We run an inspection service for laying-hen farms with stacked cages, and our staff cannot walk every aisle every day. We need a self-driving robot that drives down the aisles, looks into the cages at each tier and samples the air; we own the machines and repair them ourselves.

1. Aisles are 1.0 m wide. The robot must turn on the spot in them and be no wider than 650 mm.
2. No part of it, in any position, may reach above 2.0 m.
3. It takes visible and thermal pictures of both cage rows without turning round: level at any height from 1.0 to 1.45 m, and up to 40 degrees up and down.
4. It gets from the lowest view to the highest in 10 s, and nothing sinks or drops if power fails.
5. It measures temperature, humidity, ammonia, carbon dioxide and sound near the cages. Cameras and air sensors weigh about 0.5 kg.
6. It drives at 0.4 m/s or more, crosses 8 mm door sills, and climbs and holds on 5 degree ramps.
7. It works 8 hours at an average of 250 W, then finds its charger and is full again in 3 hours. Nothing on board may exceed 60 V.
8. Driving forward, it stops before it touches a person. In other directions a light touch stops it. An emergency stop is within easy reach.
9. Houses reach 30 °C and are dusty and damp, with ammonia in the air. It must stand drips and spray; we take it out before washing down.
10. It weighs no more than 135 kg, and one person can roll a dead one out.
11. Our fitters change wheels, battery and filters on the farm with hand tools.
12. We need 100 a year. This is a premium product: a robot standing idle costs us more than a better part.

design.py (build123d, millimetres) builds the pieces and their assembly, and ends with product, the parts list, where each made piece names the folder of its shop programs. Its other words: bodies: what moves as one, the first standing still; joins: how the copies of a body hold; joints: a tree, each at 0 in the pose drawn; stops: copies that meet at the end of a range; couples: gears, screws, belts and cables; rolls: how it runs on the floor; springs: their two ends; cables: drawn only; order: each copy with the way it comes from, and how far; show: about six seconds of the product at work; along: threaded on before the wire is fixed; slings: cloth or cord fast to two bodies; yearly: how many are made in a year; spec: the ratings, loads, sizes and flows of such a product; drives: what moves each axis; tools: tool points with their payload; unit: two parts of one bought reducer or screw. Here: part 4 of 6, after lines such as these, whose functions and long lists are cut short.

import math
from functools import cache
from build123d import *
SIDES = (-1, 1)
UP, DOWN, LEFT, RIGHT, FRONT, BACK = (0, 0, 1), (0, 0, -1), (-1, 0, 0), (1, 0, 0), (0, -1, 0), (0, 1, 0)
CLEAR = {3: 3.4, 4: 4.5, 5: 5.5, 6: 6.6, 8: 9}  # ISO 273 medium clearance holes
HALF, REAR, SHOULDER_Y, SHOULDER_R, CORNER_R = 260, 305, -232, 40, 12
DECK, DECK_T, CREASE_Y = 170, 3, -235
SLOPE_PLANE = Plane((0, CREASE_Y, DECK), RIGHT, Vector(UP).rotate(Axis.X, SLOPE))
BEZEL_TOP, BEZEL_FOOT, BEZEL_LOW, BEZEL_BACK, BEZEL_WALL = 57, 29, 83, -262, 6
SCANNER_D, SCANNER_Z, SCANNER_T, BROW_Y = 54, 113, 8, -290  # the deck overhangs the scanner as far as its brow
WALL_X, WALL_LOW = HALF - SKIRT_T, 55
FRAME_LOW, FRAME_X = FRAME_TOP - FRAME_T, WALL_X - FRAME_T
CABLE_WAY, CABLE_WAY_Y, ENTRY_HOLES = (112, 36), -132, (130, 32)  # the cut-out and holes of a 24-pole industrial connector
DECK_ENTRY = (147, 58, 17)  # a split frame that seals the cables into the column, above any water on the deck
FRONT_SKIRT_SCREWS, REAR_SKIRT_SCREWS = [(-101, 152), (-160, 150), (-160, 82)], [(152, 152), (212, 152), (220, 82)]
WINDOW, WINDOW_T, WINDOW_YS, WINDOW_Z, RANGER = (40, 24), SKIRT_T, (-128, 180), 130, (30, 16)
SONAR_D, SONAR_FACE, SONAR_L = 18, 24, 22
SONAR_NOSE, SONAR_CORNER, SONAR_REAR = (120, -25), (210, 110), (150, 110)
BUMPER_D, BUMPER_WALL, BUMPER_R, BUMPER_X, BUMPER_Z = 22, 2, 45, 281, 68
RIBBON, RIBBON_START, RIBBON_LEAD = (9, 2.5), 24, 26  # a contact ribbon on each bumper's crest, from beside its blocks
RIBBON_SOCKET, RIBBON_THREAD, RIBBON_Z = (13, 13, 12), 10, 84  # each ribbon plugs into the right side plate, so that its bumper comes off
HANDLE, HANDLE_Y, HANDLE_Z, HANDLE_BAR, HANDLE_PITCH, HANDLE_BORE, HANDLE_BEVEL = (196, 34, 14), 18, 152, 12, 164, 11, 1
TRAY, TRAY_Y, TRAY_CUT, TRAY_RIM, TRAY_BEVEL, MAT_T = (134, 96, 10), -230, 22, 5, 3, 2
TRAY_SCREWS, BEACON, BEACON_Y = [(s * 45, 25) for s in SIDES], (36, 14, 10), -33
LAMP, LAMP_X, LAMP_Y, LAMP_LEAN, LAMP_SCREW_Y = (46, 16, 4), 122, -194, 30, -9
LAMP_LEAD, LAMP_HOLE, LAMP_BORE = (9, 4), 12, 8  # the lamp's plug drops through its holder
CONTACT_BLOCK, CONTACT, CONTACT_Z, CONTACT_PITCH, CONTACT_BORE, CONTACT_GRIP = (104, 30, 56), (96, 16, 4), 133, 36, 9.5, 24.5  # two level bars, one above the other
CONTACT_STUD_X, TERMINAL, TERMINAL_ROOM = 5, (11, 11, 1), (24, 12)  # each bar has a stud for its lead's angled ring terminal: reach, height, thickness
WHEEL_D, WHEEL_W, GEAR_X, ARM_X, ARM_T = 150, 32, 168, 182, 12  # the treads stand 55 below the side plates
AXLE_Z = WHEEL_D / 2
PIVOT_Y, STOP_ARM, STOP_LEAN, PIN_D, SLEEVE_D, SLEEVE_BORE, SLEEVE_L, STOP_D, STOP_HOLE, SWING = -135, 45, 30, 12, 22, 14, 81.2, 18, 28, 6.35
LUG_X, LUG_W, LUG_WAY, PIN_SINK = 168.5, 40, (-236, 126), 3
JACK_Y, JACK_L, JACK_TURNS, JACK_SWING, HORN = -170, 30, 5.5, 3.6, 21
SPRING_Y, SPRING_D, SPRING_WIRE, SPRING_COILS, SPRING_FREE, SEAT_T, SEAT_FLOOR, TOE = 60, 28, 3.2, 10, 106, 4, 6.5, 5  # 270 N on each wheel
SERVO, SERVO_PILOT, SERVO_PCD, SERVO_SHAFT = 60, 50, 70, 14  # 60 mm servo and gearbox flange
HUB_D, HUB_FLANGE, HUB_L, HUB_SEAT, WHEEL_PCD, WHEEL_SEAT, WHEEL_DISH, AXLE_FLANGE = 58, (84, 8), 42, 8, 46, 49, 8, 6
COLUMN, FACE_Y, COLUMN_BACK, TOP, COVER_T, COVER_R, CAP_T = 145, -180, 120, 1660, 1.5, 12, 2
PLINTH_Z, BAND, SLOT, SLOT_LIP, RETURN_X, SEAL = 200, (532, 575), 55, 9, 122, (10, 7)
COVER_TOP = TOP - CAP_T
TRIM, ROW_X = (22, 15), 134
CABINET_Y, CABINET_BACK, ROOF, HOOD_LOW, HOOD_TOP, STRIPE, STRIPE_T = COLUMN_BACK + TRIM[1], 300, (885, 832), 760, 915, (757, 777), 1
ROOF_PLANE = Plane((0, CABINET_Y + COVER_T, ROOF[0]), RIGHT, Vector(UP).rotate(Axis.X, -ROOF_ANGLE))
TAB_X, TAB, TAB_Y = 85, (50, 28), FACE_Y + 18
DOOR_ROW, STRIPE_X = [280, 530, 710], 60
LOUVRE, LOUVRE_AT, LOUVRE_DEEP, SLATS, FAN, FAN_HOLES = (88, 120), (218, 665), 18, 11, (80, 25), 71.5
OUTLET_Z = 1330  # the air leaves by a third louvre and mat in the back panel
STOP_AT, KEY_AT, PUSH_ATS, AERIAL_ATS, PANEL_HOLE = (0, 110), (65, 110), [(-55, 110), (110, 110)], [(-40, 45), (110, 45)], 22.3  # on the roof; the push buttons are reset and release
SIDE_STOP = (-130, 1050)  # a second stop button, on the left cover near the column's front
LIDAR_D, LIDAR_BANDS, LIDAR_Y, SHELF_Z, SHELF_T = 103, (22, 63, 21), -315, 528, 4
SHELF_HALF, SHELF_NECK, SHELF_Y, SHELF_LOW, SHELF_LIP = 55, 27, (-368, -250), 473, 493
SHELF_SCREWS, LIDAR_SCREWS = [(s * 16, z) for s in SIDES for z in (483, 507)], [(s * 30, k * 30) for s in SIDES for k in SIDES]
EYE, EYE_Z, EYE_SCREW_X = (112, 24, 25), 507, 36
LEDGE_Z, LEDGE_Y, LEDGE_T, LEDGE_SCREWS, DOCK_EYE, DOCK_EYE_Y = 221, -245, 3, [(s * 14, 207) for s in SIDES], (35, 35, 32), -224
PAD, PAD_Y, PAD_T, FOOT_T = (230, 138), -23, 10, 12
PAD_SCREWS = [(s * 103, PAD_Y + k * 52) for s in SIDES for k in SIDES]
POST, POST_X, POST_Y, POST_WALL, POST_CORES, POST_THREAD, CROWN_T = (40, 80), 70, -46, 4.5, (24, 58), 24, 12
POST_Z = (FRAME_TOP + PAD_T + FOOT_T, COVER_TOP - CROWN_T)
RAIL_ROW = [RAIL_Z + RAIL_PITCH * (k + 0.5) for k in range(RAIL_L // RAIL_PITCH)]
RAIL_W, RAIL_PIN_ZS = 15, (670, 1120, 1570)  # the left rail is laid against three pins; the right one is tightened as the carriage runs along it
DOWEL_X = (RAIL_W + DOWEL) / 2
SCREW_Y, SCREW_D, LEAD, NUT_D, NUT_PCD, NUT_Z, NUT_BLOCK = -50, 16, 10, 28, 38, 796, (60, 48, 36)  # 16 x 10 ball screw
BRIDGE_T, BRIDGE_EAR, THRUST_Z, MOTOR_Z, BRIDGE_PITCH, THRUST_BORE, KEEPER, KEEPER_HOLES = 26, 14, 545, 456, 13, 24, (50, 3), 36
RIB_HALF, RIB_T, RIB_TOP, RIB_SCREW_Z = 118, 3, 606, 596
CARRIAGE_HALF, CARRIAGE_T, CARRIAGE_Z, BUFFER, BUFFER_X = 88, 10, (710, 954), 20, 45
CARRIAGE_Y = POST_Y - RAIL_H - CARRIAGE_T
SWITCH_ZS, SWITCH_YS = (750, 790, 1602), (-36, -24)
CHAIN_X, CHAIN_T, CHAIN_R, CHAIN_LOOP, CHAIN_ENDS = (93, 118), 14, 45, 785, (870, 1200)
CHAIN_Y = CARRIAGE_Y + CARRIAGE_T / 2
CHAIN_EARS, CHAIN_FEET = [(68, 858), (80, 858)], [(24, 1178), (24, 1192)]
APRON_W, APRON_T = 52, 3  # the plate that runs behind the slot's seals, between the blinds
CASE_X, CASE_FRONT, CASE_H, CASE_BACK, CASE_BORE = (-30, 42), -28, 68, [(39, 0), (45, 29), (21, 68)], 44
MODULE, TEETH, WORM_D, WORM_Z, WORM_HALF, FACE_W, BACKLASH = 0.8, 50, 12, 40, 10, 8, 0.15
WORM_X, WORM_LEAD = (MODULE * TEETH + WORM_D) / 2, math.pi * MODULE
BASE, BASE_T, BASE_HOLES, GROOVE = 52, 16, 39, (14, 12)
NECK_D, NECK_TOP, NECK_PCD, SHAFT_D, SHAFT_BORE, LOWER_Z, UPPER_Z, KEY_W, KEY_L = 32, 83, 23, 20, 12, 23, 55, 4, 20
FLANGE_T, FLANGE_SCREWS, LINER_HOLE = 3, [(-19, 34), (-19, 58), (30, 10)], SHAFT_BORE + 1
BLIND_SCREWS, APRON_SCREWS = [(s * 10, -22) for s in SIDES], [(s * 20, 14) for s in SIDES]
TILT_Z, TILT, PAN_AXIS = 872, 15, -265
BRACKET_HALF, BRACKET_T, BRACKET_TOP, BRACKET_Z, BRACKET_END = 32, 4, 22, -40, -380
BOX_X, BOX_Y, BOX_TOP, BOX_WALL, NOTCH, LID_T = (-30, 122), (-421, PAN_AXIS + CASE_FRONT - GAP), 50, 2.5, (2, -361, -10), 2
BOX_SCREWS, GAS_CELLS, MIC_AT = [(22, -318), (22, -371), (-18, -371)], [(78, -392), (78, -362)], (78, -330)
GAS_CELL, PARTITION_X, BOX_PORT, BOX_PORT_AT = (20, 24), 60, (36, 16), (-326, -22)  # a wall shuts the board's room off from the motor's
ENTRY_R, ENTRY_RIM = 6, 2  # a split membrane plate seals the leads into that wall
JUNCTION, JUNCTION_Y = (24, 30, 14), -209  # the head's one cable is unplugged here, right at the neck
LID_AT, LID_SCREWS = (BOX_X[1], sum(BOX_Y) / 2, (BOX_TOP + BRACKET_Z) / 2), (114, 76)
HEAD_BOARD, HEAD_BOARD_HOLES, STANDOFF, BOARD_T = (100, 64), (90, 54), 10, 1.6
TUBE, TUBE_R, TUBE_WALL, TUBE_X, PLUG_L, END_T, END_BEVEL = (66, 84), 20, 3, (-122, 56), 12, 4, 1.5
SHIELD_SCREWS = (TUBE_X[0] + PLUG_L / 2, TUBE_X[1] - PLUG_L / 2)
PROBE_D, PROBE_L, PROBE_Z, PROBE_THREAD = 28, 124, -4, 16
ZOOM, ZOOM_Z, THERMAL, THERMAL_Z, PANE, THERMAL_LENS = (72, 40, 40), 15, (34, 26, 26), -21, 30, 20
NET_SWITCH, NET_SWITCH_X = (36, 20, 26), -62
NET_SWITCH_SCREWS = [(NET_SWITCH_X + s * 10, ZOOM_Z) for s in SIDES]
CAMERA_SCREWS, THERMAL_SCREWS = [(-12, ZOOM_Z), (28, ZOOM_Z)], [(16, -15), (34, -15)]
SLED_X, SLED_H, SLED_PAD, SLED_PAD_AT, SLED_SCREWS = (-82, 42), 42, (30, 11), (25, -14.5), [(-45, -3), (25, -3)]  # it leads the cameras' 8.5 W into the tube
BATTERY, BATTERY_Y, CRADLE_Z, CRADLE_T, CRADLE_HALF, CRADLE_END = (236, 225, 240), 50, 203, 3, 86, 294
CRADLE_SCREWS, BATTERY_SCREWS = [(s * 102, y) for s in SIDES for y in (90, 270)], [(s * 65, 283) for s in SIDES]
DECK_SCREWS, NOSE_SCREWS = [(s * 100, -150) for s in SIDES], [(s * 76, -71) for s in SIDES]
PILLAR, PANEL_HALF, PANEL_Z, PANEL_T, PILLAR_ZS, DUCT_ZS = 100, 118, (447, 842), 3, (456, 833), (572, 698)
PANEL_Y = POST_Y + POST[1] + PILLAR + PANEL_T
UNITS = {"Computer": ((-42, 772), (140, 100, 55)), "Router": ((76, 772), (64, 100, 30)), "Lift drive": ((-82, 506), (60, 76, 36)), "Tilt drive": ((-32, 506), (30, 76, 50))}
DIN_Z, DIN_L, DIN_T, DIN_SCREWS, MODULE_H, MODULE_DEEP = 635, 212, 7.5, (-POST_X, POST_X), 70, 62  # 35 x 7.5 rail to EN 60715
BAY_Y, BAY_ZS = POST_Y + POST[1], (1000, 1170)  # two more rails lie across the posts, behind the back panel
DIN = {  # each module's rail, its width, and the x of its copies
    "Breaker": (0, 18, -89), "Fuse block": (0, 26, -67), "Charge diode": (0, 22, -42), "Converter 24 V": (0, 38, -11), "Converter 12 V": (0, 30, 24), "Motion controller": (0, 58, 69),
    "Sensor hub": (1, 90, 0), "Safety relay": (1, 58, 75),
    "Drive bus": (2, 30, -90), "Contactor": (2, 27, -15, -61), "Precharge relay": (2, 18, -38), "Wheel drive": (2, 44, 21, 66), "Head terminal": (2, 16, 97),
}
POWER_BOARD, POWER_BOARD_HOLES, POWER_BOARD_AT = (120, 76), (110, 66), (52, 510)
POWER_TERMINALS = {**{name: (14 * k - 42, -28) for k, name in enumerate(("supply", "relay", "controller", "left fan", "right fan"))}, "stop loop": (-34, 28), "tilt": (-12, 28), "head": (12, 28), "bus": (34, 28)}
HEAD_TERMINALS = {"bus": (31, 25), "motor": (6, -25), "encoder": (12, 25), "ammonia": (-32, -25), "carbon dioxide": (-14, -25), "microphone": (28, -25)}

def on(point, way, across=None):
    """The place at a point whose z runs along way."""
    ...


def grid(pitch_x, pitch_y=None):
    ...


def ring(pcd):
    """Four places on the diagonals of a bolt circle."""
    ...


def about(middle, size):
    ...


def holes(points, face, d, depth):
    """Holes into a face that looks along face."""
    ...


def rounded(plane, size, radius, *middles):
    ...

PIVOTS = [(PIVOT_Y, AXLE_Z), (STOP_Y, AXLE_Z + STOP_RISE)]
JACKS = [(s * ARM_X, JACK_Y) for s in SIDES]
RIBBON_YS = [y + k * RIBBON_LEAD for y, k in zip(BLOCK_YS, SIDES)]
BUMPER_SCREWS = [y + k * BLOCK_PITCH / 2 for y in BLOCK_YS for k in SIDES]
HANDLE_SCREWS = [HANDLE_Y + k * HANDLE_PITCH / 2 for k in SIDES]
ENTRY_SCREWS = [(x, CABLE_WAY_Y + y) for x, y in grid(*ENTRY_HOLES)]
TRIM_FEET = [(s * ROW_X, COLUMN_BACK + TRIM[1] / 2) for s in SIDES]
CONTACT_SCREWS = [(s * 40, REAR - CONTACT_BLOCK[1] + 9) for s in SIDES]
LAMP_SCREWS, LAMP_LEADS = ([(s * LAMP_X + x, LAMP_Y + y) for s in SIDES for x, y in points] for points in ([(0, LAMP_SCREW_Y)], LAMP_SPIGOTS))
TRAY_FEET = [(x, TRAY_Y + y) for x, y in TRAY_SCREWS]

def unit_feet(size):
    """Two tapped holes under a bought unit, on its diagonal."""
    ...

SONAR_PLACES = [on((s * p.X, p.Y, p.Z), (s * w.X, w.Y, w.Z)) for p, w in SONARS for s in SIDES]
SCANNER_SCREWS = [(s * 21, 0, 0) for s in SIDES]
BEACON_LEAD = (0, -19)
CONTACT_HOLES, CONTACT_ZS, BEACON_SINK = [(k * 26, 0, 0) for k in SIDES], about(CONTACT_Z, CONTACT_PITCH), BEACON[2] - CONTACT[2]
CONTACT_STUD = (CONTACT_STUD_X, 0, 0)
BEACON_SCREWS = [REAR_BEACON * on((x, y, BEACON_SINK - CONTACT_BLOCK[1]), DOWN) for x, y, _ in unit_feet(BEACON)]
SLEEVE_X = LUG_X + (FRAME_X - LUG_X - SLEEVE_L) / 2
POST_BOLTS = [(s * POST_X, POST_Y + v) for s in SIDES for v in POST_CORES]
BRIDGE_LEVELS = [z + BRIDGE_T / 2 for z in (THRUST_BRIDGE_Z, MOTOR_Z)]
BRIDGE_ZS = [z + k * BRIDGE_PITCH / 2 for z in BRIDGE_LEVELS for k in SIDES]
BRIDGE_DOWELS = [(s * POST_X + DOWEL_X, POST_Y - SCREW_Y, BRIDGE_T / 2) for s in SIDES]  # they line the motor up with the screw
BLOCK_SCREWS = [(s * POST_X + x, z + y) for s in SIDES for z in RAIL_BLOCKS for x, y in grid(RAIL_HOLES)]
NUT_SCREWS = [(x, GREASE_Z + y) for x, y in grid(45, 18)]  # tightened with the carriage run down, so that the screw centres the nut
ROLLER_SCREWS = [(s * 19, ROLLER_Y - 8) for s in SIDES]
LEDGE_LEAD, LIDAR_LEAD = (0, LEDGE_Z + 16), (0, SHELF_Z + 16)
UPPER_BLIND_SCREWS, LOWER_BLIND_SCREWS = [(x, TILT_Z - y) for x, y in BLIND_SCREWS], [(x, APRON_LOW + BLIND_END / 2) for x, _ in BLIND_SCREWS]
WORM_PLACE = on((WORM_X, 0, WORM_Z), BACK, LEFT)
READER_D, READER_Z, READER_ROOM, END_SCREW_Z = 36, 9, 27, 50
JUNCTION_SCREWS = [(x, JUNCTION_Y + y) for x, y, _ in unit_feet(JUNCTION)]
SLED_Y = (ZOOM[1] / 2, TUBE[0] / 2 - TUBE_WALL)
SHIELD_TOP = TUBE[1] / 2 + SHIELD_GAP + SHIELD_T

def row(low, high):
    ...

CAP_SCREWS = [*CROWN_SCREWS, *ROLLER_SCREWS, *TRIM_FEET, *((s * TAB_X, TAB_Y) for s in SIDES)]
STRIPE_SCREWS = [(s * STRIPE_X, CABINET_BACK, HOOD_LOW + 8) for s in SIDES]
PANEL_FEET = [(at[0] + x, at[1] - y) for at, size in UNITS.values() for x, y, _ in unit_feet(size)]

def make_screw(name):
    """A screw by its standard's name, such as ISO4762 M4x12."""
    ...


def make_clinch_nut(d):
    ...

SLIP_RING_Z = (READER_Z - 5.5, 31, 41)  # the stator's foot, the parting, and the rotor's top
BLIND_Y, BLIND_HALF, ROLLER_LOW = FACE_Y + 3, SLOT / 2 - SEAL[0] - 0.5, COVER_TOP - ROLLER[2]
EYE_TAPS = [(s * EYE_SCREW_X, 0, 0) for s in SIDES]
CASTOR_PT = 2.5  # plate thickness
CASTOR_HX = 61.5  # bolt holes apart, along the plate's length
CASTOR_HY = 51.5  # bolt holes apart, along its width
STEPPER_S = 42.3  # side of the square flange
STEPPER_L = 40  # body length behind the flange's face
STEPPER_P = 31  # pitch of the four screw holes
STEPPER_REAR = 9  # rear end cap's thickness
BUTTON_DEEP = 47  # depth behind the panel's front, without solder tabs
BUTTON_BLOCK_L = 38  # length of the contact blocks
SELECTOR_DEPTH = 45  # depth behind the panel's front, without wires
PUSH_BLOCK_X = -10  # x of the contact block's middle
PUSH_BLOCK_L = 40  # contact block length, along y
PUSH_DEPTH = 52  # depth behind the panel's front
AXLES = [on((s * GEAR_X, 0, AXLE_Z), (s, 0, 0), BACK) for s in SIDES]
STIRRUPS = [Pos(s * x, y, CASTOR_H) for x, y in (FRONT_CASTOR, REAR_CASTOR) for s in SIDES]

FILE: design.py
CASTORS = [p * Rot(0, 0, -90) for p in STIRRUPS]
PINS = [on((s * WALL_X, *p), (s, 0, 0)) for s in SIDES for p in PIVOTS]
SLEEVES = [on((s * SLEEVE_X, *PIVOTS[0]), (s, 0, 0)) for s in SIDES]
SEATS = [on((s * ARM_X, SPRING_Y, z), way) for z, way in ((AXLE_Z - TOE, UP), (FRAME_LOW, DOWN)) for s in SIDES]
LAMPS = [Pos(s * LAMP_X, LAMP_Y, DECK) for s in SIDES]
SCANNER = on((0, BEZEL_BACK - BEZEL_WALL, SCANNER_Z), FRONT, RIGHT)
CONTACTS = [on((0, REAR + CONTACT[2], z), BACK, RIGHT) for z in CONTACT_ZS]
RING_TERMINALS = [c * on((CONTACT_STUD_X, 0, -CONTACT[2]), DOWN, LEFT) for c in CONTACTS]
LOUVRES = [*(on((s * COLUMN, *LOUVRE_AT), (s, 0, 0), (0, s, 0)) for s in SIDES), on((0, CABINET_Y + COVER_T, OUTLET_Z), BACK, LEFT)]
FANS = [p * on((0, 0, -LOUVRE_DEEP), DOWN, RIGHT) for p in LOUVRES[:2]]
SWITCHES = [ROOF_PLANE.location * Pos(*p) for p in (STOP_AT, KEY_AT)]
STOPS = [SWITCHES[0], on((-COLUMN, *SIDE_STOP), LEFT, FRONT)]
PUSH_BUTTONS = [ROOF_PLANE.location * Pos(*p) for p in PUSH_ATS]
ROLLERS = [Pos(), Pos(0, 0, COVER_TOP + BAND[1]) * Rot(0, 180, 0)]
AERIALS = [ROOF_PLANE.location * Pos(*p) for p in AERIAL_ATS]
UNDER_ROOF = on((0, 0, -COVER_T), DOWN)
TILT_CASE = on((0, CARRIAGE_Y - BASE_T, TILT_Z), FRONT, LEFT)
HEAD = Pos(0, 0, TILT_Z) * Rot(0, TILT, 0)
PAN_CASE = HEAD * Pos(0, PAN_AXIS, BRACKET_Z + BASE_T)
CAMERA = PAN_CASE * Pos(0, 0, NECK_TOP + TUBE[1] / 2)
CASES = [TILT_CASE, PAN_CASE]
SHAFTS = [TILT_CASE * Rot(0, 0, -TILT), PAN_CASE]
WORMS = [TILT_CASE * WORM_PLACE * Rot(0, 0, TILT * TEETH), PAN_CASE * WORM_PLACE]
MOTOR_FACE = Pos(0, 0, CASE_FRONT - FLANGE_T)
STEPPERS = [c * WORM_PLACE * MOTOR_FACE * Rot(0, 0, angle) for c, angle in zip(CASES, (90, 0))]
LID = HEAD * on(LID_AT, LEFT, BACK)
DIN_RAILS = [on((0, y, z), BACK, RIGHT) for y, z in ((PANEL_Y, DIN_Z), *((BAY_Y, z) for z in BAY_ZS))]

MODULES = {name: [DIN_RAILS[rail] * Pos(x, 0, 0) for x in xs] for name, (rail, _, *xs) in DIN.items()}
POWER_PLACE = on((POWER_BOARD_AT[0], PANEL_Y - PANEL_T + STANDOFF, POWER_BOARD_AT[1]), BACK, RIGHT)
HEAD_BOARD_PLACE = LID * Pos(0, 0, STANDOFF)
LIFT_AXIS = Pos(0, SCREW_Y, 0)
RAIL_PINS = [on((DOWEL_X - POST_X, POST_Y + POST_WALL, z), FRONT) for z in RAIL_PIN_ZS]
BRIDGE_PINS = [on((x, POST_Y - BRIDGE_EAR, z), BACK) for z in BRIDGE_LEVELS for x, _, _ in BRIDGE_DOWELS]
GROMMETS = [on((0, y, z), FRONT) for y, z in ((FACE_Y, LIDAR_LEAD[1]), (FACE_Y - SHELF_T, EYE_Z), (FACE_Y, LEDGE_LEAD[1]))] + [SLOPE_PLANE.location * Pos(*BEACON_LEAD)] + [on((s * LUG_X, *LUG_WAY), (s, 0, 0)) for s in SIDES]


def row_screws(low, high):
    return [on((s * ROW_X, CABINET_Y + COVER_T, z), BACK) for s in SIDES for z in row(low, high)]


def row_nuts(low, high, sides=SIDES):
    return [on((s * ROW_X, COLUMN_BACK - COVER_T, z), FRONT) for s in sides for z in row(low, high)]


def tab_nuts(s):
    return [on((s * TAB_X, TAB_Y, BAND[1] + COVER_T), UP), on((s * TAB_X, TAB_Y, COVER_TOP - COVER_T), DOWN)]


# Every set of screws: its standard and the places of its heads. Those in metal go in with medium threadlocker.
SCREWS = {
    "Castor screw": ("ISO7380 M8x12", [c * on((*p, -CASTOR_PT), DOWN) for p in grid(CASTOR_HY, CASTOR_HX) for c in STIRRUPS]),
    "Seat screw": ("ISO4762 M5x12", [p * Pos(0, 0, SEAT_FLOOR) for p in SEATS]),
    "Gearbox screw": ("ISO4762 M5x30", [a * Pos(*p, HUB_FLANGE[1] + ARM_T) for a in AXLES for p in ring(SERVO_PCD)]),
    "Wheel screw": ("ISO7380 M6x12", [a * Pos(*p, WHEEL_SEAT + 6) for a in AXLES for p in ring(WHEEL_PCD)]),
    "Jack screw": (f"ISO4026 M8x{JACK_L}", [Pos(*p, DECK) for p in JACKS]),
    "Entry screw": ("ISO4762 M4x25", [Pos(*p, DECK + DECK_ENTRY[2]) for p in ENTRY_SCREWS]),
    "Contact screw": ("ISO10642 M4x12", [c * Pos(p) for c in CONTACTS for p in CONTACT_HOLES]),
    "Contact stud": ("ISO10642 M4x12", [c * Pos(CONTACT_STUD) for c in CONTACTS]),
    "Receiver screw": ("ISO4762 M3x30", BEACON_SCREWS),
    "Contact block screw": ("ISO4762 M5x30", [on((*p, FRAME_LOW - CONTACT_GRIP), DOWN) for p in CONTACT_SCREWS]),
    "Scanner screw": ("ISO4762 M3x10", [SCANNER * on((x, 0, -BEZEL_WALL), DOWN) for x, _, _ in SCANNER_SCREWS]),
    "Skirt screw": ("ISO7380 M4x8", [on((s * HALF, *p), (s, 0, 0)) for s in SIDES for p in FRONT_SKIRT_SCREWS + REAR_SKIRT_SCREWS]),
    "Deck screw": ("ISO7380 M6x10", [Pos(*p, DECK) for p in DECK_SCREWS]),
    "Nose screw": ("TAPPING 2.9x9.5", [SLOPE_PLANE.location * Pos(*p) for p in NOSE_SCREWS]),
    "Bumper screw": ("ISO7380 M6x40", [on((s * (BUMPER_X + BUMPER_D / 2), y, BUMPER_Z), (s, 0, 0)) for s in SIDES for y in BUMPER_SCREWS]),
    "Handle screw": ("ISO4762 M6x16", [on((s * (WALL_X + 10), y, HANDLE_Z), (s, 0, 0)) for s in SIDES for y in HANDLE_SCREWS]),
    "Tray screw": ("ISO10642 M4x16", [Pos(*p, DECK + TRAY[2] - MAT_T) for p in TRAY_FEET]),
    "Lamp screw": ("ISO7380 M3x10", [Pos(*p, DECK + 3) for p in LAMP_SCREWS]),
    "Post screw": ("ISO10642 M8x30", [on((*p, z), way) for z, way in ((POST_Z[0] - FOOT_T, DOWN), (COVER_TOP, UP)) for p in POST_BOLTS]),
    "Mast screw": ("ISO4762 M8x20", [Pos(*p, POST_Z[0]) for p in PAD_SCREWS]),
    "Rail screw": ("ISO4762 M4x20", [on((s * POST_X, POST_Y - 9.7, z), FRONT) for s in SIDES for z in RAIL_ROW]),
    "Bridge screw": ("ISO4762 M5x25", [on((s * POST_X, POST_Y - BRIDGE_EAR, z), FRONT) for z in BRIDGE_ZS for s in SIDES]),
    "Keeper screw": ("ISO4762 M4x12", [LIFT_AXIS * Pos(*p, THRUST_Z + KEEPER[1]) for p in grid(KEEPER_HOLES)]),
    "Lift motor screw": ("ISO4762 M5x35", [LIFT_AXIS * Pos(*p, MOTOR_Z + BRIDGE_T) for p in ring(SERVO_PCD)]),
    "Rib screw": ("ISO4762 M5x12", [on((s * POST_X, POST_Y - RIB_T, RIB_SCREW_Z), FRONT) for s in SIDES]),
    "Switch screw": ("ISO4762 M3x12", [on((-POST_X - POST[0] / 2 - 8, y, z), LEFT) for z in SWITCH_ZS for y in SWITCH_YS]),
    "Chain foot screw": ("ISO7380 M4x8", [on((CHAIN_X[0] + 0.5, *p), RIGHT) for p in CHAIN_FEET]),
    "Chain ear screw": ("ISO7380 M4x10", [on((x, CARRIAGE_Y - 3, z), FRONT) for x, z in CHAIN_EARS]),
    "Ball nut screw": ("ISO4762 M5x20", [LIFT_AXIS * on((*p, NUT_Z - 10), DOWN) for p in ring(NUT_PCD)]),
    "Nut block screw": ("ISO4762 M5x20", [on((x, CARRIAGE_Y, z), FRONT) for x, z in NUT_SCREWS]),
    "Rail block screw": ("ISO4762 M4x14", [on((x, CARRIAGE_Y, z), FRONT) for x, z in BLOCK_SCREWS]),
    "Tilt case screw": ("ISO4762 M4x35", [TILT_CASE * on((*p, -BASE_T - CARRIAGE_T), DOWN) for p in grid(BASE_HOLES)]),
    "Pan case screw": ("ISO7380 M4x30", [PAN_CASE * on((*p, -BASE_T - BRACKET_T), DOWN) for p in grid(BASE_HOLES)]),
    "Stepper screw": ("ISO10642 M3x6", [c * on((WORM_X + x, CASE_FRONT, WORM_Z + z), BACK) for c in CASES for x, z in grid(STEPPER_P)]),
    "Flange screw": ("ISO4762 M4x10", [c * on((x, CASE_FRONT - FLANGE_T, z), FRONT) for c in CASES for x, z in FLANGE_SCREWS]),
    "Stop screw": ("ISO4762 M5x16", [c * on((0, CASE_FRONT - FLANGE_T, END_SCREW_Z), FRONT) for c in CASES]),
    "Apron screw": ("ISO10642 M3x8", [TILT_CASE * Pos(*p, CASE_H + APRON_T) for p in APRON_SCREWS]),
    "Blind screw": ("ISO7380 M3x14", [on((x, BLIND_Y, z), FRONT) for x, z in UPPER_BLIND_SCREWS]),
    "Lower blind screw": ("ISO7380 M3x10", [on((x, BLIND_Y, z), FRONT) for x, z in LOWER_BLIND_SCREWS]),
    "Roller screw": ("ISO7380 M4x10", [on((*p, BAND[1] - RIB_T), DOWN) for p in ROLLER_SCREWS]),
    "Junction screw": ("ISO7380 M3x10", [HEAD * on((*p, BRACKET_Z - BRACKET_T), DOWN) for p in JUNCTION_SCREWS]),
    "Neck screw": ("ISO7380 M4x12", [a * Pos(*p, NECK_TOP + t) for a, t in zip(SHAFTS, (BRACKET_T, TUBE_WALL)) for p in ring(NECK_PCD)]),
    "Box screw": ("TAPPING 2.9x13", [HEAD * on((*p, BRACKET_Z - BRACKET_T), DOWN) for p in BOX_SCREWS]),
    "Lid screw": ("TAPPING 2.9x9.5", [LID * on((*p, 0), DOWN) for p in grid(*LID_SCREWS)]),
    "Board screw": ("ISO7380 M3x8", [a * Pos(*p, BOARD_T) for a, pitch in ((HEAD_BOARD_PLACE, HEAD_BOARD_HOLES), (POWER_PLACE, POWER_BOARD_HOLES)) for p in grid(*pitch)]),
    "Zoom screw": ("ISO10642 M3x14", [CAMERA * on((x, SLED_Y[1], z), BACK) for x, z in CAMERA_SCREWS + NET_SWITCH_SCREWS]),
    "Thermal screw": ("ISO10642 M3x22", [CAMERA * on((x, SLED_Y[1], z), BACK) for x, z in THERMAL_SCREWS]),
    "Sled screw": ("ISO7380 M4x10", [CAMERA * on((x, TUBE[0] / 2, z), BACK) for x, z in SLED_SCREWS]),
    "Rear shield screw": ("ISO7380 M3x16", [CAMERA * Pos(SHIELD_SCREWS[0], 0, SHIELD_TOP)]),
    "Front shield screw": ("TAPPING 2.9x16", [CAMERA * Pos(SHIELD_SCREWS[1], 0, SHIELD_TOP)]),
    "Cradle screw": ("ISO7380 M6x12", [Pos(*p, DECK + CRADLE_T) for p in CRADLE_SCREWS]),
    "Battery screw": ("ISO4762 M6x12", [Pos(*p, CRADLE_Z + 4) for p in BATTERY_SCREWS]),
    "Panel unit screw": ("ISO7380 M4x8", [on((x, PANEL_Y - PANEL_T, z), FRONT) for x, z in PANEL_FEET]),
    "DIN rail screw": ("ISO7380 M4x8", [rail * Pos(x, 0, 1) for rail in DIN_RAILS for x in DIN_SCREWS]),
    "Panel screw": ("ISO7380 M5x12", [on((s * POST_X, PANEL_Y, z), BACK) for s in SIDES for z in PILLAR_ZS]),
    "Trim screw": ("ISO4762 M5x16", [on((*p, FRAME_LOW), DOWN) for p in TRIM_FEET]),
    "Tab screw": ("ISO7380 M4x8", [on((s * TAB_X, TAB_Y, BAND[1] - RIB_T), DOWN) for s in SIDES]),
    "Cover screw": ("ISO7380 M4x20", row_screws(0, TOP)),
    "Cap screw": ("ISO7380 M4x8", [Pos(*p, TOP) for p in CAP_SCREWS]),
    "Band screw": ("ISO7380 M4x6", [on((x, y + STRIPE_T, z), BACK) for x, y, z in STRIPE_SCREWS]),
    "Rear cover screw": ("ISO7380 M4x6", [on((s * ROW_X, CABINET_BACK, z), BACK) for s in SIDES for z in DOOR_ROW]),
    "Fan screw": ("TAPPING 3.5x32", [f * Pos(*p, FAN[1]) for f in FANS for p in grid(FAN_HOLES)]),
    "Shelf screw": ("ISO7380 M5x12", [on((x, FACE_Y - SHELF_T, z), FRONT) for x, z in SHELF_SCREWS]),
    "Lidar screw": ("ISO7380 M4x10", [on((x, LIDAR_Y + y, SHELF_Z - SHELF_T), DOWN) for x, y in LIDAR_SCREWS]),
    "Depth camera screw": ("ISO7380 M3x8", [on((x, SHELF_Y[0] + SHELF_T, EYE_Z), BACK) for x, _, _ in EYE_TAPS]),
    "Ledge screw": ("ISO7380 M4x8", [on((x, FACE_Y - LEDGE_T, z), FRONT) for x, z in LEDGE_SCREWS]),
    "Dock camera screw": ("ISO7380 M3x8", [on((x, DOCK_EYE_Y + y, LEDGE_Z - LEDGE_T), DOWN) for x, y, _ in unit_feet(DOCK_EYE)]),
}

# Self-clinching nuts, by the sheet that they are pressed into: thread and places.
CLINCH_NUTS = {
    "Column plinth": (4, row_nuts(DECK, PLINTH_Z)),
    "Lower cover": (4, row_nuts(PLINTH_Z, BAND[0]) + [on((x, FACE_Y + COVER_T, z), BACK) for x, z in LEDGE_SCREWS]),
    "Column band": (4, row_nuts(*BAND)),
    "Left cover": (4, row_nuts(BAND[1], TOP, [-1]) + tab_nuts(-1)),
    "Right cover": (4, row_nuts(BAND[1], TOP, [1]) + tab_nuts(1)),
    "Left cabinet side": (4, [on((-ROW_X, CABINET_BACK - 2 * COVER_T, z), FRONT) for z in DOOR_ROW]),
    "Right cabinet side": (4, [on((ROW_X, CABINET_BACK - 2 * COVER_T, z), FRONT) for z in DOOR_ROW]),
    "Hood": (4, [on((x, y - COVER_T, z), FRONT) for x, y, z in STRIPE_SCREWS]),
    "Electronics panel": (4, [DIN_RAILS[0] * on((x, 0, -PANEL_T), DOWN) for x in DIN_SCREWS]),
    "Mast rib": (5, [on((x, FACE_Y + COVER_T + RIB_T, z), BACK) for x, z in SHELF_SCREWS]),
    "Battery cradle": (6, [on((*p, CRADLE_Z - CRADLE_T), DOWN) for p in BATTERY_SCREWS]),
}


def screws(name):
    size, places = SCREWS[name]
    return [p * make_screw(size) for p in places]


def clinch_nuts(sheet):
    d, places = CLINCH_NUTS[sheet]
    return [p * make_clinch_nut(d) for p in places]


def copies(piece, places):
    return [p * piece for p in places]


def raised(places, *heights):
    return [p * Pos(0, 0, z) for p in places for z in heights]


# ---------------------------------------------------------------- cables and plugs

HANDS = {1: "left", 2: "right"}


def point(place, p=(0, 0, 0)):
    return tuple(round(v, 3) for v in (place * Pos(p)).position)


def way(place, direction=UP):
    return tuple(round(v, 6) for v in (place * Pos(direction)).position - place.position)


def cable(d, colour, *legs):
    """A cable along legs (body, corners), bent at each corner to a little over three diameters, or to the radius given as a fourth number."""
    corners = [(body, Vector(p[:3]), p[3] if len(p) > 3 else 3.2 * d) for body, points in legs for p in points]
    ways = [(b[1] - a[1]).normalized() for a, b in zip(corners, corners[1:])]
    through = [(corners[0][0], corners[0][1], ways[0])]
    for (body, p, radius), a, b in zip(corners[1:], ways, ways[1:]):
        reach = max(radius * math.tan(math.radians(a.get_angle(b)) / 2), 1)
        through += [(body, p - a * reach, a), (body, p + b * reach, b)]
    through.append((corners[-1][0], corners[-1][1], ways[-1]))
    return {"d": d, "finish": f"{colour} rubber", "through": [[body, [round(v, 2) for v in p], [round(v, 4) for v in w]] for body, p, w in through]}


def fixed(d, colour, *points):
    return cable(d, colour, ("base", points))


def within(place, *points):
    return [point(place, p) for p in points]


LOW_DUCT, HIGH_DUCT = DUCT_ZS
MODULE_LOW, MODULE_TOP = about(DIN_Z, MODULE_H)
(RELAY_LOW, RELAY_TOP), (DRIVE_LOW, DRIVE_TOP) = (about(z, MODULE_H) for z in BAY_ZS)
ROWS = NEAR, MID, FAR = [BAY_Y + v for v in (16, 30, 44)]  # three rows of sockets on the modules behind the posts
LANES = [(0, 222, CABLE_WAY_Y - 11), (12, 214, CABLE_WAY_Y), (26, 207, CABLE_WAY_Y + 11)]  # three rows of cables: y between the posts, height over the mast's foot, y in the deck entry
COMPUTER_LOW, UNIT_TOP = (UNITS[name][0][1] + k * UNITS[name][1][1] / 2 for name, k in zip(("Computer", "Lift drive"), SIDES))
COMPUTER_BACK, ROUTER_BACK, TILT_DRIVE_BACK = (PANEL_Y + UNITS[name][1][2] for name in ("Computer", "Router", "Tilt drive"))
CHAIN_FAR, CHAIN_IN, BATTERY_TOP = CHAIN_Y + 2 * CHAIN_R, CHAIN_ENDS[1] + 40, CRADLE_Z + BATTERY[2] + 12
LAN_Z, MOTOR_LANE, HYBRID = 740, 44, "#202020"


def arch(a, b, z):
    """From one socket to another, by way of a level run at z."""
    return [a, (*a[:2], z), (*b[:2], z), b]


def riser(x, lane, z):
    """Down between the posts, forward over the mast's foot, and down through the deck entry as far as z."""
    y, run, drop = LANES[lane]
    return [(x, y, run), (x, drop, run), (x, drop, z)]


def from_hub(x, lane, z):
    return [(x, ROWS[lane], RELAY_LOW), (x, ROWS[lane], RELAY_LOW - 18), (x, LANES[lane][0], RELAY_LOW - 70), *riser(x, lane, z)]


def from_relay(x, z):
    """From the safety relay into the rear lane."""
    return [(x + 40, NEAR, RELAY_LOW), (x + 40, NEAR, 880), (x, LANES[2][0], 790), *riser(x, 2, z)]


def from_power(name, rise):
    return within(POWER_PLACE, (*POWER_TERMINALS[name], BOARD_T), (*POWER_TERMINALS[name], rise))


def up_to_relay(x, y):
    """From the cabinet through the lower duct to the safety relay."""
    return [(x, y, LOW_DUCT), (x, MID, LOW_DUCT), (x, MID, RELAY_LOW)]


def to_button(x, y, place, terminal):
    """From the safety relay over the panel to a button's contact block."""
    end, before = within(place, terminal, Vector(terminal) - (0, 18, 0))
    return fixed(4, "yellow", (x, FAR, RELAY_LOW), (x, FAR, RELAY_LOW - 30), (end[0], y, 866), (end[0], 188, 849), before, end)


def to_head_board(name, rise):
    return within(HEAD_BOARD_PLACE, (*HEAD_TERMINALS[name], rise), (*HEAD_TERMINALS[name], BOARD_T))


def to_stepper(k, run):
    return within(STEPPERS[k], *((0, -STEPPER_S / 2 - 12 - d, 0.6 * STEPPER_REAR - STEPPER_L) for d in (run, 0)))


def through_chain(x, *start):
    """The fixed leg of a cable, up to the chain and down inside it, and its moving leg."""
    low, bend = CHAIN_LOOP - CHAIN_R, CHAIN_R - 0.5
    return ("base", [*start, (x, CHAIN_FAR, CHAIN_IN), (x, CHAIN_FAR, low, bend)]), ("carriage", [(x, CHAIN_Y, low, bend)])


def through_partition(y, before, rise=0):
    return within(HEAD, *((x, y, BOX_PORT_AT[1] + rise) for x in (before, PARTITION_X + 22)))


def to_computer(x, outside):
    return [(outside, 96, HIGH_DUCT), (x, 124, HIGH_DUCT), (x, 160, HIGH_DUCT), (x, 160, COMPUTER_LOW)]


def sonar_back(k):
    return within(SONAR_PLACES[k], (0, 0, -SONAR_L - 14), (0, 0, -SONAR_L))


def side_sensors(k, s):
    """A lamp on two cores, three sonars and two rangers, each on its own port of the hub."""
    lamp, (x, z), behind = (s * (LAMP_X - LAMP_LEAD[0]), LAMP_Y + LAMP_LEAD[1] + 1), SONAR_REAR, PIVOT_Y + LUG_W / 2 + 11
    ranger = lambda y: [(s * 228, y, WINDOW_Z), (s * FRAME_X, y, WINDOW_Z)]
    return [fixed(4, "grey", *from_hub(s * 37, 0, 142), (*lamp, 142), (*lamp, DECK + 10))] + [fixed(3, "grey", *points) for points in (
        [*from_hub(s * 27, 0, LUG_WAY[1]), (s * 140, *LUG_WAY), (s * 176, *LUG_WAY), *sonar_back(k + 2)],
        [*from_hub(s * 17, 0, 118), (s * 40, -240, 118), *sonar_back(k)],
        [*from_hub(s * 37, 1, 146), (s * 60, behind, 146), (s * 228, behind, 146), *ranger(WINDOW_YS[0])],
        [*from_hub(s * 27, 1, 152), (s * 27, 120, 152), *ranger(WINDOW_YS[1])],
        [*from_hub(s * 17, 1, 152), (s * 17, 150, 152), (s * 95, REAR - 15, z), (s * (x - SONAR_D / 2), REAR - 15, z)],
    )]


def wheel_cable(s, hand, x, *start):
    """It hangs free from the deck entry and turns at the arm's pivot, so that the arm's swing hardly moves it."""
    outlet, (y, run, _) = (s * 35, -SERVO / 2 - 5, AXLE_Z), LANES[2]
    down = [(s * MOTOR_LANE, y, RELAY_TOP), (s * MOTOR_LANE, y, run), (s * MOTOR_LANE, PIVOT_Y, run), (s * MOTOR_LANE, PIVOT_Y, AXLE_Z, 30)]
    return cable(6, "orange", ("base", [(x, NEAR, DRIVE_LOW), (x, NEAR, DRIVE_LOW - 28), *start, *down]), (f"{hand} arm", [(outlet[0], outlet[1] - 15, AXLE_Z), outlet]))


def ribbon_leads(k, lane, *run):
    """From the safety relay to the socket in the right side plate, and the ribbon's own pigtail."""
    y, crest = RIBBON_YS[k], BUMPER_X + BUMPER_D / 2 + 1
    return [fixed(3, "yellow", *from_relay(lane, 134), *run, (run[-1][0], y, RIBBON_Z), (WALL_X - RIBBON_SOCKET[2], y, RIBBON_Z)),
            fixed(3, "yellow", (crest, y, BUMPER_Z + RIBBON[0] / 2), (crest, y, RIBBON_Z), (WALL_X, y, RIBBON_Z))]


def charge_lead(colour, x, lane, terminal):
    before, end = within(terminal, (TERMINAL[0], 0, TERMINAL[1] + 35), (TERMINAL[0], 0, TERMINAL[1]))
    return fixed(4.5, colour, (x, 150, MODULE_LOW), (x, 150, 580), (x, 100, 580), (lane, LANES[2][0], 530), *riser(lane, 2, 134), (lane, 200, 134), before, end)


# Supply rails and what they feed. Nothing on board is over 58 V; the mains charger is in the dock.
#   48 V, 45 Ah battery with its own 40 A fuse: two single 6 mm2 cores (5 across), the plus by the 40 A breaker, to the fuse block. The key works the pack's enable input,
#   so that everything is dead with the key off.
#   Drives, 25 A fuse: two single 4 mm2 cores (4.5 across), the plus by both contactors in series, to the drive bus; 2 x 2.5 mm2 (8 across) on to both wheel drives and the
#   lift drive (5 A each, 13 A peak). The first contactor closes, the precharge relay fills the drives' 3 mF through 33 ohm (1.6 A) for half a second, and then the second closes.
#   Charge, 20 A, 25 A fuse: two single 4 mm2 cores from the studs of the rear bars, by an ideal diode. It keeps the bars dead and needs no supply, so a flat pack charges.
#   Converters, a 5 A fuse and 2 x 0.75 mm2 (5.5 across) each; their 6 A outputs have 2 x 1 mm2 (6 across).
#   24 V (3.8 A drawn): power board, whose fused outlets feed the safety relay with the contactors' coils, the motion controller with the CAN bus and the hub, the head board's logic, and two fans.
#   24 V switched: the stop loop leads through the safety relay and back to the power board, and feeds the tilt drive and the pan motor's driver (1 A each).
#   12 V (5.3 A drawn): computer, which feeds the router, the lidar, the depth camera and the dock camera through their data leads.
#   The router feeds the network switch in the camera housing over Ethernet, through a slip ring; the switch feeds both cameras.
# Each servo has one hybrid cable from its drive, for windings, 24 V brake and encoder. The tilt stepper and its encoder hang on the tilt drive,
# the pan stepper, its encoder, both gas sensors and the microphone on the head board, and the probe on the zoom camera's RS-485 outlet.
# CAN runs from the motion controller to the tilt and lift drives, and to the hub and the wheel drives. Its RS-485 pair crosses the power board to the head terminal.
# There it joins the head's two supplies and two Ethernet pairs in one robot cable, 5.5 across and made for 360 degrees of twist a metre. Its plug, 9 across, passes the neck's liner.
# Each sonar, ranger, lamp and dock receiver, and the nose scanner, has its own port of the hub, with a 24 V and a 5 V pin; the limit switches hang on the motion controller.
# Either stop button, either ribbon or the nose scanner's protective field opens the safety relay. It takes the torque off the three servo drives, drops both contactors
# (the brakes fall in) and opens the stop loop: all five motors are cut. Each contactor's mirror contact comes back in its coil lead, and one that has welded bars the next start.
# From 0.5 m/s the robot stops within 140 (0.11 s to respond, then 83 on a wet floor), and the field reaches 350 ahead of the bumper. Backward, on the spot and with the field muted,
# the drives' safe speed input holds the bumpers to 0.05 m/s: a touch on a ribbon then stops it within 4, with about 200 N.
# After key-on and after a stop button only the reset button starts it. After a touch the motion controller may have that ribbon muted, but only to back off at the slow speed.
# While the release button is held, ribbons and field are muted and the wheels' brakes lifted, so that it can be driven or pushed clear.
# The robot finds the dock with its front camera and receiver, turns, and backs in along the dock's beams by its rear receiver; the bars take 40 of error to either side.
# Both fans blow filtered air in; it rises past the wheel drives and leaves by the back panel. The ties that hold the cables are left out
CABLES = [
    # 48 V
    fixed(5, "red", *arch((-92, 235, BATTERY_TOP), (-90, 178, MODULE_TOP), 702)),
    fixed(5, "black", *arch((-78, 235, BATTERY_TOP), (-74, 180, MODULE_TOP), 702)),
    fixed(5, "red", *arch((-93, 183, MODULE_LOW), (-59, 183, MODULE_LOW), 582)),
    fixed(4.5, "red", *arch((-58, 150, MODULE_LOW), (-56, NEAR + 6, 1050), 580), (-15, NEAR, 1105), (-15, NEAR, DRIVE_LOW)),
    fixed(4.5, "red", *arch((-15, NEAR, DRIVE_TOP), (-57, NEAR, DRIVE_TOP), 1222)),
    fixed(4.5, "red", *arch((-57, NEAR, DRIVE_LOW), (-87, NEAR, DRIVE_LOW), 1118)),
    *(fixed(3, "red", *arch((x, MID, z), (-38, MID, z), run)) for x, z, run in ((-15, DRIVE_TOP, 1218), (-61, DRIVE_LOW, 1122))),
    fixed(4.5, "black", (-74, 150, MODULE_LOW), (-74, 150, 580), (-82, MID, 580), (-82, MID, DRIVE_LOW)),
    *(fixed(8, "red", *arch((a, MID, DRIVE_TOP), (b, MID, DRIVE_TOP), run)) for a, b, run in ((-84, 21, 1240), (-97, 66, 1254))),
    fixed(8, "red", *arch((-97, MID, DRIVE_LOW), (-97, 158, UNIT_TOP), LOW_DUCT + 4)),
    charge_lead("black", -47, -32, RING_TERMINALS[0]), charge_lead("red", -38, -22, RING_TERMINALS[1]),
    *(fixed(4.5, colour, *arch((a, y, MODULE_LOW), (a - 30, y, MODULE_LOW), 584)) for colour, a, y in (("black", -46, 164), ("red", -36, 173))),
    *(fixed(5.5, "red", *arch((a, y, MODULE_TOP), (b, y, MODULE_TOP), 694)) for a, b, y in ((-62, -16, 152), (-60, 18, 166))),
    # Motors
    wheel_cable(-1, "left", 9, (0, 12, 1085)), wheel_cable(1, "right", 54, (38, 40, 1070)),
    fixed(6, "orange", (-82, 158, UNIT_TOP), (-82, 158, 569), (-82, 112, 569), (0, 40, 470), (0, 40, 373), (0, SCREW_Y + SERVO / 2 + 5, 373)),
    cable(4.5, "orange", *through_chain(110, (-30, 156, UNIT_TOP), (-30, 156, 566), (-30, 122, 566), (20, 42, 566), (132, 42, 566), (132, 42, CHAIN_IN)), ("carriage", [(110, CHAIN_Y, 962), (85, -120, 962), *to_stepper(0, 30)])),
    cable(3, "orange", ("head", to_stepper(1, 15)[::-1] + through_partition(-337, 48) + to_head_board("motor", 18))),
    # 12 and 24 V
    fixed(6, "white", *arch((30, 180, MODULE_TOP), (-12, 180, COMPUTER_LOW), 696)),
    fixed(6, "brown", *from_power("supply", 31), (-11, 165, 570), (-11, 165, MODULE_LOW)),
    fixed(4, "brown", *from_power("relay", 46), *up_to_relay(98, 190)),
    fixed(4, "brown", *from_power("controller", 24), (48, 168, 580), (48, 168, MODULE_LOW)),

    *(fixed(3, "black", *from_power(f"{hand} fan", 62), (s * 112, LOUVRE_AT[0], 580), (s * 112, LOUVRE_AT[0], LOUVRE_AT[1] - FAN[0] / 2)) for s, hand in zip(SIDES, HANDS.values())),
    fixed(5.5, "pink", *from_power("stop loop", 37), (86, 181, 520), *up_to_relay(86, 181)),
    fixed(5.5, "pink", *from_power("tilt", 66), (-32, 210, 490), (-32, TILT_DRIVE_BACK, 490)),
    # Stop circuit
    to_button(64, 112, SWITCHES[0], (0, -BUTTON_BLOCK_L / 2, 8 - BUTTON_DEEP)),
    fixed(4, "yellow", (75, FAR, RELAY_LOW), (75, FAR, RELAY_LOW - 23), (75, 112, RELAY_LOW - 23), (-124, 112, RELAY_LOW - 23), (-124, SIDE_STOP[0], RELAY_LOW - 23),
          *within(STOPS[1], *((0, -BUTTON_BLOCK_L / 2 - d, 8 - BUTTON_DEEP) for d in (18, 0)))),
    *(to_button(x, y, place, (PUSH_BLOCK_X, 1 - PUSH_BLOCK_L / 2, 8 - PUSH_DEPTH)) for x, y, place in zip((54, 98), (104, 112), PUSH_BUTTONS)),
    fixed(4, "yellow", *within(SWITCHES[1], (0, 0, -SELECTOR_DEPTH), (0, 0, -70)), (40, 275, 760), (-70, 248, 560), (-70, 248, BATTERY_TOP)),
    *(fixed(3, "yellow", *arch((52 + 9 * k, FAR, RELAY_TOP), (x, FAR, DRIVE_LOW), 1055 + 10 * k)) for k, x in enumerate((-61, -38, -15, 21, 66))),
    fixed(3, "yellow", (54, MID, RELAY_LOW), (54, MID, 550), (-66, 120, 560), (-66, 148, 566), (-66, 148, UNIT_TOP)),
    fixed(4, "yellow", *arch((86, FAR, RELAY_LOW), (86, 176, MODULE_TOP), 692)),
    fixed(4, "yellow", *from_relay(32, 96), (3.5, -240, SCANNER_Z), (3.5, BEZEL_BACK - BEZEL_WALL, SCANNER_Z)),
    *ribbon_leads(0, 22, (60, -92, 134), (225, -92, 134)), *ribbon_leads(1, 12, (12, 100, 134), (225, 150, 134), (225, 150, RIBBON_Z)),
    # Buses
    fixed(4, "purple", *from_power("bus", 22), (76, 166, 580), (76, 166, MODULE_LOW)),
    fixed(4, "purple", *arch((62, 182, MODULE_LOW), (-24, 180, UNIT_TOP), 580)),
    fixed(4, "purple", *arch((-38, 174, UNIT_TOP), (-66, 162, UNIT_TOP), 563)),
    fixed(4, "purple", (46, 156, MODULE_TOP), (46, 156, 692), (37, FAR, 692), (37, FAR, RELAY_LOW)),
    fixed(4, "purple", *arch((-5, MID, RELAY_TOP), (33, MID, DRIVE_LOW), 1062)),
    fixed(4, "purple", *arch((33, FAR, DRIVE_TOP), (78, FAR, DRIVE_TOP), 1224)),
    # Ethernet
    *(fixed(5, "blue", (x, y, z), (x, 250, z), (port, 250, LAN_Z), (port, ROUTER_BACK, LAN_Z)) for x, y, z, port in ((14, COMPUTER_BACK, LAN_Z, 56), (74, PANEL_Y + DIN_T + MODULE_DEEP, DIN_Z, 74))),
    fixed(4.5, "blue", (94, ROUTER_BACK, LAN_Z), (94, 212, LAN_Z), (94, 212, 704), (94, 112, 704), (116, 74, 760), (116, 74, 1050), (97, 74, 1095), (97, 74, DRIVE_LOW)),
    # Chassis sensors
    *side_sensors(0, -1), *side_sensors(1, 1),
    fixed(4, "grey", *from_hub(-7, 0, SCANNER_Z), (-3.5, -240, SCANNER_Z), (-3.5, BEZEL_BACK - BEZEL_WALL, SCANNER_Z)),
    fixed(3, "grey", *from_hub(7, 0, 134), point(SLOPE_PLANE.location, (*BEACON_LEAD, -16)), (0, TRAY_Y + BEACON_Y + 3, DECK + 1), (0, TRAY_Y + BEACON_Y + 3, DECK + TRAY[2] - MAT_T)),
    fixed(3, "grey", *from_hub(7, 1, 152), (7, 200, 152), (0, 262, CONTACT_Z), (0, REAR - BEACON_SINK, CONTACT_Z)),
    # Aerials, lidar, navigation cameras, limit switches
    *(fixed(2, "black", *within(place, (0, 0, -10), (0, 0, -24)), (x, 152, 840), (x, 152, 822)) for place, x in zip(AERIALS, (55, 85))),
    fixed(6, "black", (0, LIDAR_Y + LIDAR_D / 2, LIDAR_LEAD[1]), (0, -145, LIDAR_LEAD[1]), (-106, -120, 510), (-106, 30, 510), (-112, 50, 600), *to_computer(-98, -112)),
    fixed(4, "black", (0, SHELF_Y[0], EYE_Z), (0, -352, EYE_Z), (0, -335, SHELF_Z - 8), (0, -215, SHELF_Z - 8), (0, -196, EYE_Z), (0, -150, EYE_Z), (-114, -120, 495), (-114, 96, 495), *to_computer(-86, -104)),
    fixed(4, "black", (0, DOCK_EYE_Y + DOCK_EYE[1] / 2, LEDGE_LEAD[1]), (0, -150, LEDGE_LEAD[1]), (-106, -110, 260), (-106, 20, 300), (-106, 20, 470), (-90, 96, 520), *to_computer(-76, -90)),
    *(fixed(3, "grey", (-94, SWITCH_YS[1] + 6, z), (-94, 0, z), (-100 - 6 * k, 20, z - 20 * (k == 2)), (-100 - 6 * k, 42, 742 - 6 * k), (60 + 8 * k, 42, 742 - 6 * k), (60 + 8 * k, 110, 704), (60 + 8 * k, 156 + 12 * k, 704), (60 + 8 * k, 156 + 12 * k, MODULE_TOP)) for k, z in enumerate(SWITCH_ZS)),
    # Head: the five cores to the head terminal, the hybrid cable, and the junction's two tails
    fixed(5, "dark grey", *from_power("head", 54), (92, 198, 562), (92, 120, 562), (120, 90, 550), (120, 56, 590), (120, 56, 1050), (97, 56, 1100), (97, 56, DRIVE_LOW)),
    cable(5.5, HYBRID, *through_chain(101, (97, 56, DRIVE_TOP), (97, 56, CHAIN_IN)), ("carriage", [(101, CHAIN_Y, 888), (101, -108, 917), (66, -100, 888), (44, CARRIAGE_Y - 5, TILT_Z), (0, CARRIAGE_Y - 5, TILT_Z)]),
          ("head", within(HEAD, (0, JUNCTION_Y, 0), (0, JUNCTION_Y, BRACKET_Z + JUNCTION[2])))),
    cable(5, "dark grey", ("head", within(HEAD, *((x, y, BRACKET_Z + 4) for x, y in ((3, JUNCTION_Y - JUNCTION[1] / 2), (3, PAN_AXIS), (43, PAN_AXIS))), (43, -290, -28)) + through_partition(-314, 43, 4)[:1] + to_head_board("bus", 30))),
    cable(3.5, "dark grey", ("head", within(HEAD, *((-3, y, BRACKET_Z + 4) for y in (JUNCTION_Y - JUNCTION[1] / 2, PAN_AXIS))) + within(PAN_CASE, (-3, 0, SLIP_RING_Z[0])))),
    cable(3.5, "grey", ("carriage", within(TILT_CASE, (-10, -5, READER_Z - 4), (-10, -5, -9), (-42, -5, -9), (-42, -50, 20)) + to_stepper(0, 10))),
    cable(3.5, "grey", ("head", within(PAN_CASE, (10, 4, READER_Z - 4), (10, 4, -8), (37, 4, -8)) + through_partition(-323, 37, -4) + to_head_board("encoder", 16))),
    *(cable(3.5, "grey", ("head", within(HEAD, (*p, BRACKET_Z + BOX_WALL + high), (*p, 4)) + to_head_board(name, 20))) for p, high, name in zip((*GAS_CELLS, MIC_AT), (GAS_CELL[1], GAS_CELL[1], 4.5), ("ammonia", "carbon dioxide", "microphone"))),
    # In the camera housing the leads have wire-to-board plugs 7 wide, which pass the pan shaft's liner.
    cable(3.5, "blue", ("camera", within(PAN_CASE, (0, 0, SLIP_RING_Z[2])) + within(CAMERA, (0, 0, -24), (NET_SWITCH_X - 8, 10, -24), (NET_SWITCH_X - 8, 10, ZOOM_Z - NET_SWITCH[2] / 2)))),
    cable(3.5, "blue", ("camera", within(CAMERA, (9, 8, THERMAL_Z + 6), (NET_SWITCH_X + 8, 8, THERMAL_Z + 6), (NET_SWITCH_X + 8, 8, ZOOM_Z - NET_SWITCH[2] / 2)))),
    cable(3.5, "blue", ("camera", within(CAMERA, *((x, y, ZOOM_Z + 6) for x, y in ((NET_SWITCH_X - 8, 0), (NET_SWITCH_X - 8, -14), (-29, -14)))))),
    cable(3, "grey", ("camera", within(CAMERA, (TUBE_X[0] - END_T + 12, 0, PROBE_Z), (-102, 0, PROBE_Z), (-80, -10, 5), (-29, -10, 5)))),
]

DECK_ENTRY_PLACE, BOX_ENTRY_PLACE = Pos(0, CABLE_WAY_Y, DECK), HEAD * on((PARTITION_X + BOX_WALL, *BOX_PORT_AT), RIGHT, BACK)


def pierce(place, opening, reach):
    """A hole for each cable that passes the opening of an entry."""
    for c in CABLES:
        points = [Plane(place).to_local_coords(Vector(p)) for _, p, _ in c["through"]]
        for a, b in zip(points, points[1:]):
            if a.Z * b.Z < 0 and abs((at := a + (b - a) * a.Z / (a.Z - b.Z)).X) < opening[0] / 2 and abs(at.Y) < opening[1] / 2:
                with Locations(on(at, b - a)):
                    Cylinder(c["d"] / 2 + 0.05, 2 * reach, mode=Mode.SUBTRACT)


def make_deck_entry():
    with BuildPart() as frame:
        extrude(rounded(Plane.XY, DECK_ENTRY, 4), DECK_ENTRY[2])
        holes(grid(*ENTRY_HOLES), DOWN, CLEAR[4], DECK_ENTRY[2])
        pierce(DECK_ENTRY_PLACE, CABLE_WAY, DECK_ENTRY[2])
    return frame.part


def make_box_entry():
    with BuildPart() as plate:
        extrude(rounded(Plane.XY, [v + 2 * ENTRY_RIM for v in BOX_PORT], ENTRY_R + ENTRY_RIM), ENTRY_RIM / 2)
        extrude(rounded(Plane.XY, BOX_PORT, ENTRY_R), -BOX_WALL)
        pierce(BOX_ENTRY_PLACE, BOX_PORT, 2 * BOX_WALL + 1)
    return plate.part


TERMINALS = ("Breaker", "Fuse block", "Charge diode", "Drive bus", "Contactor", "Precharge relay")  # these have screw terminals

# The units that are plugged in: size of the case, and the place of each copy.
PLUGGED = {
    **{name: (size, [on((x, PANEL_Y, z), BACK, RIGHT)]) for name, ((x, z), size) in UNITS.items()},
    **{name: ((wide, MODULE_H, DIN_T + MODULE_DEEP), MODULES[name]) for name, (_, wide, *_) in DIN.items() if name not in TERMINALS},
    "Ribbon socket": (RIBBON_SOCKET, [on((WALL_X - RIBBON_SOCKET[2], y, RIBBON_Z), RIGHT) for y in RIBBON_YS]),
    "Head junction": (JUNCTION, [HEAD * Pos(0, JUNCTION_Y, BRACKET_Z)]),
}
PLUG_NOSE, PLUG_KEY = 3, 1.2
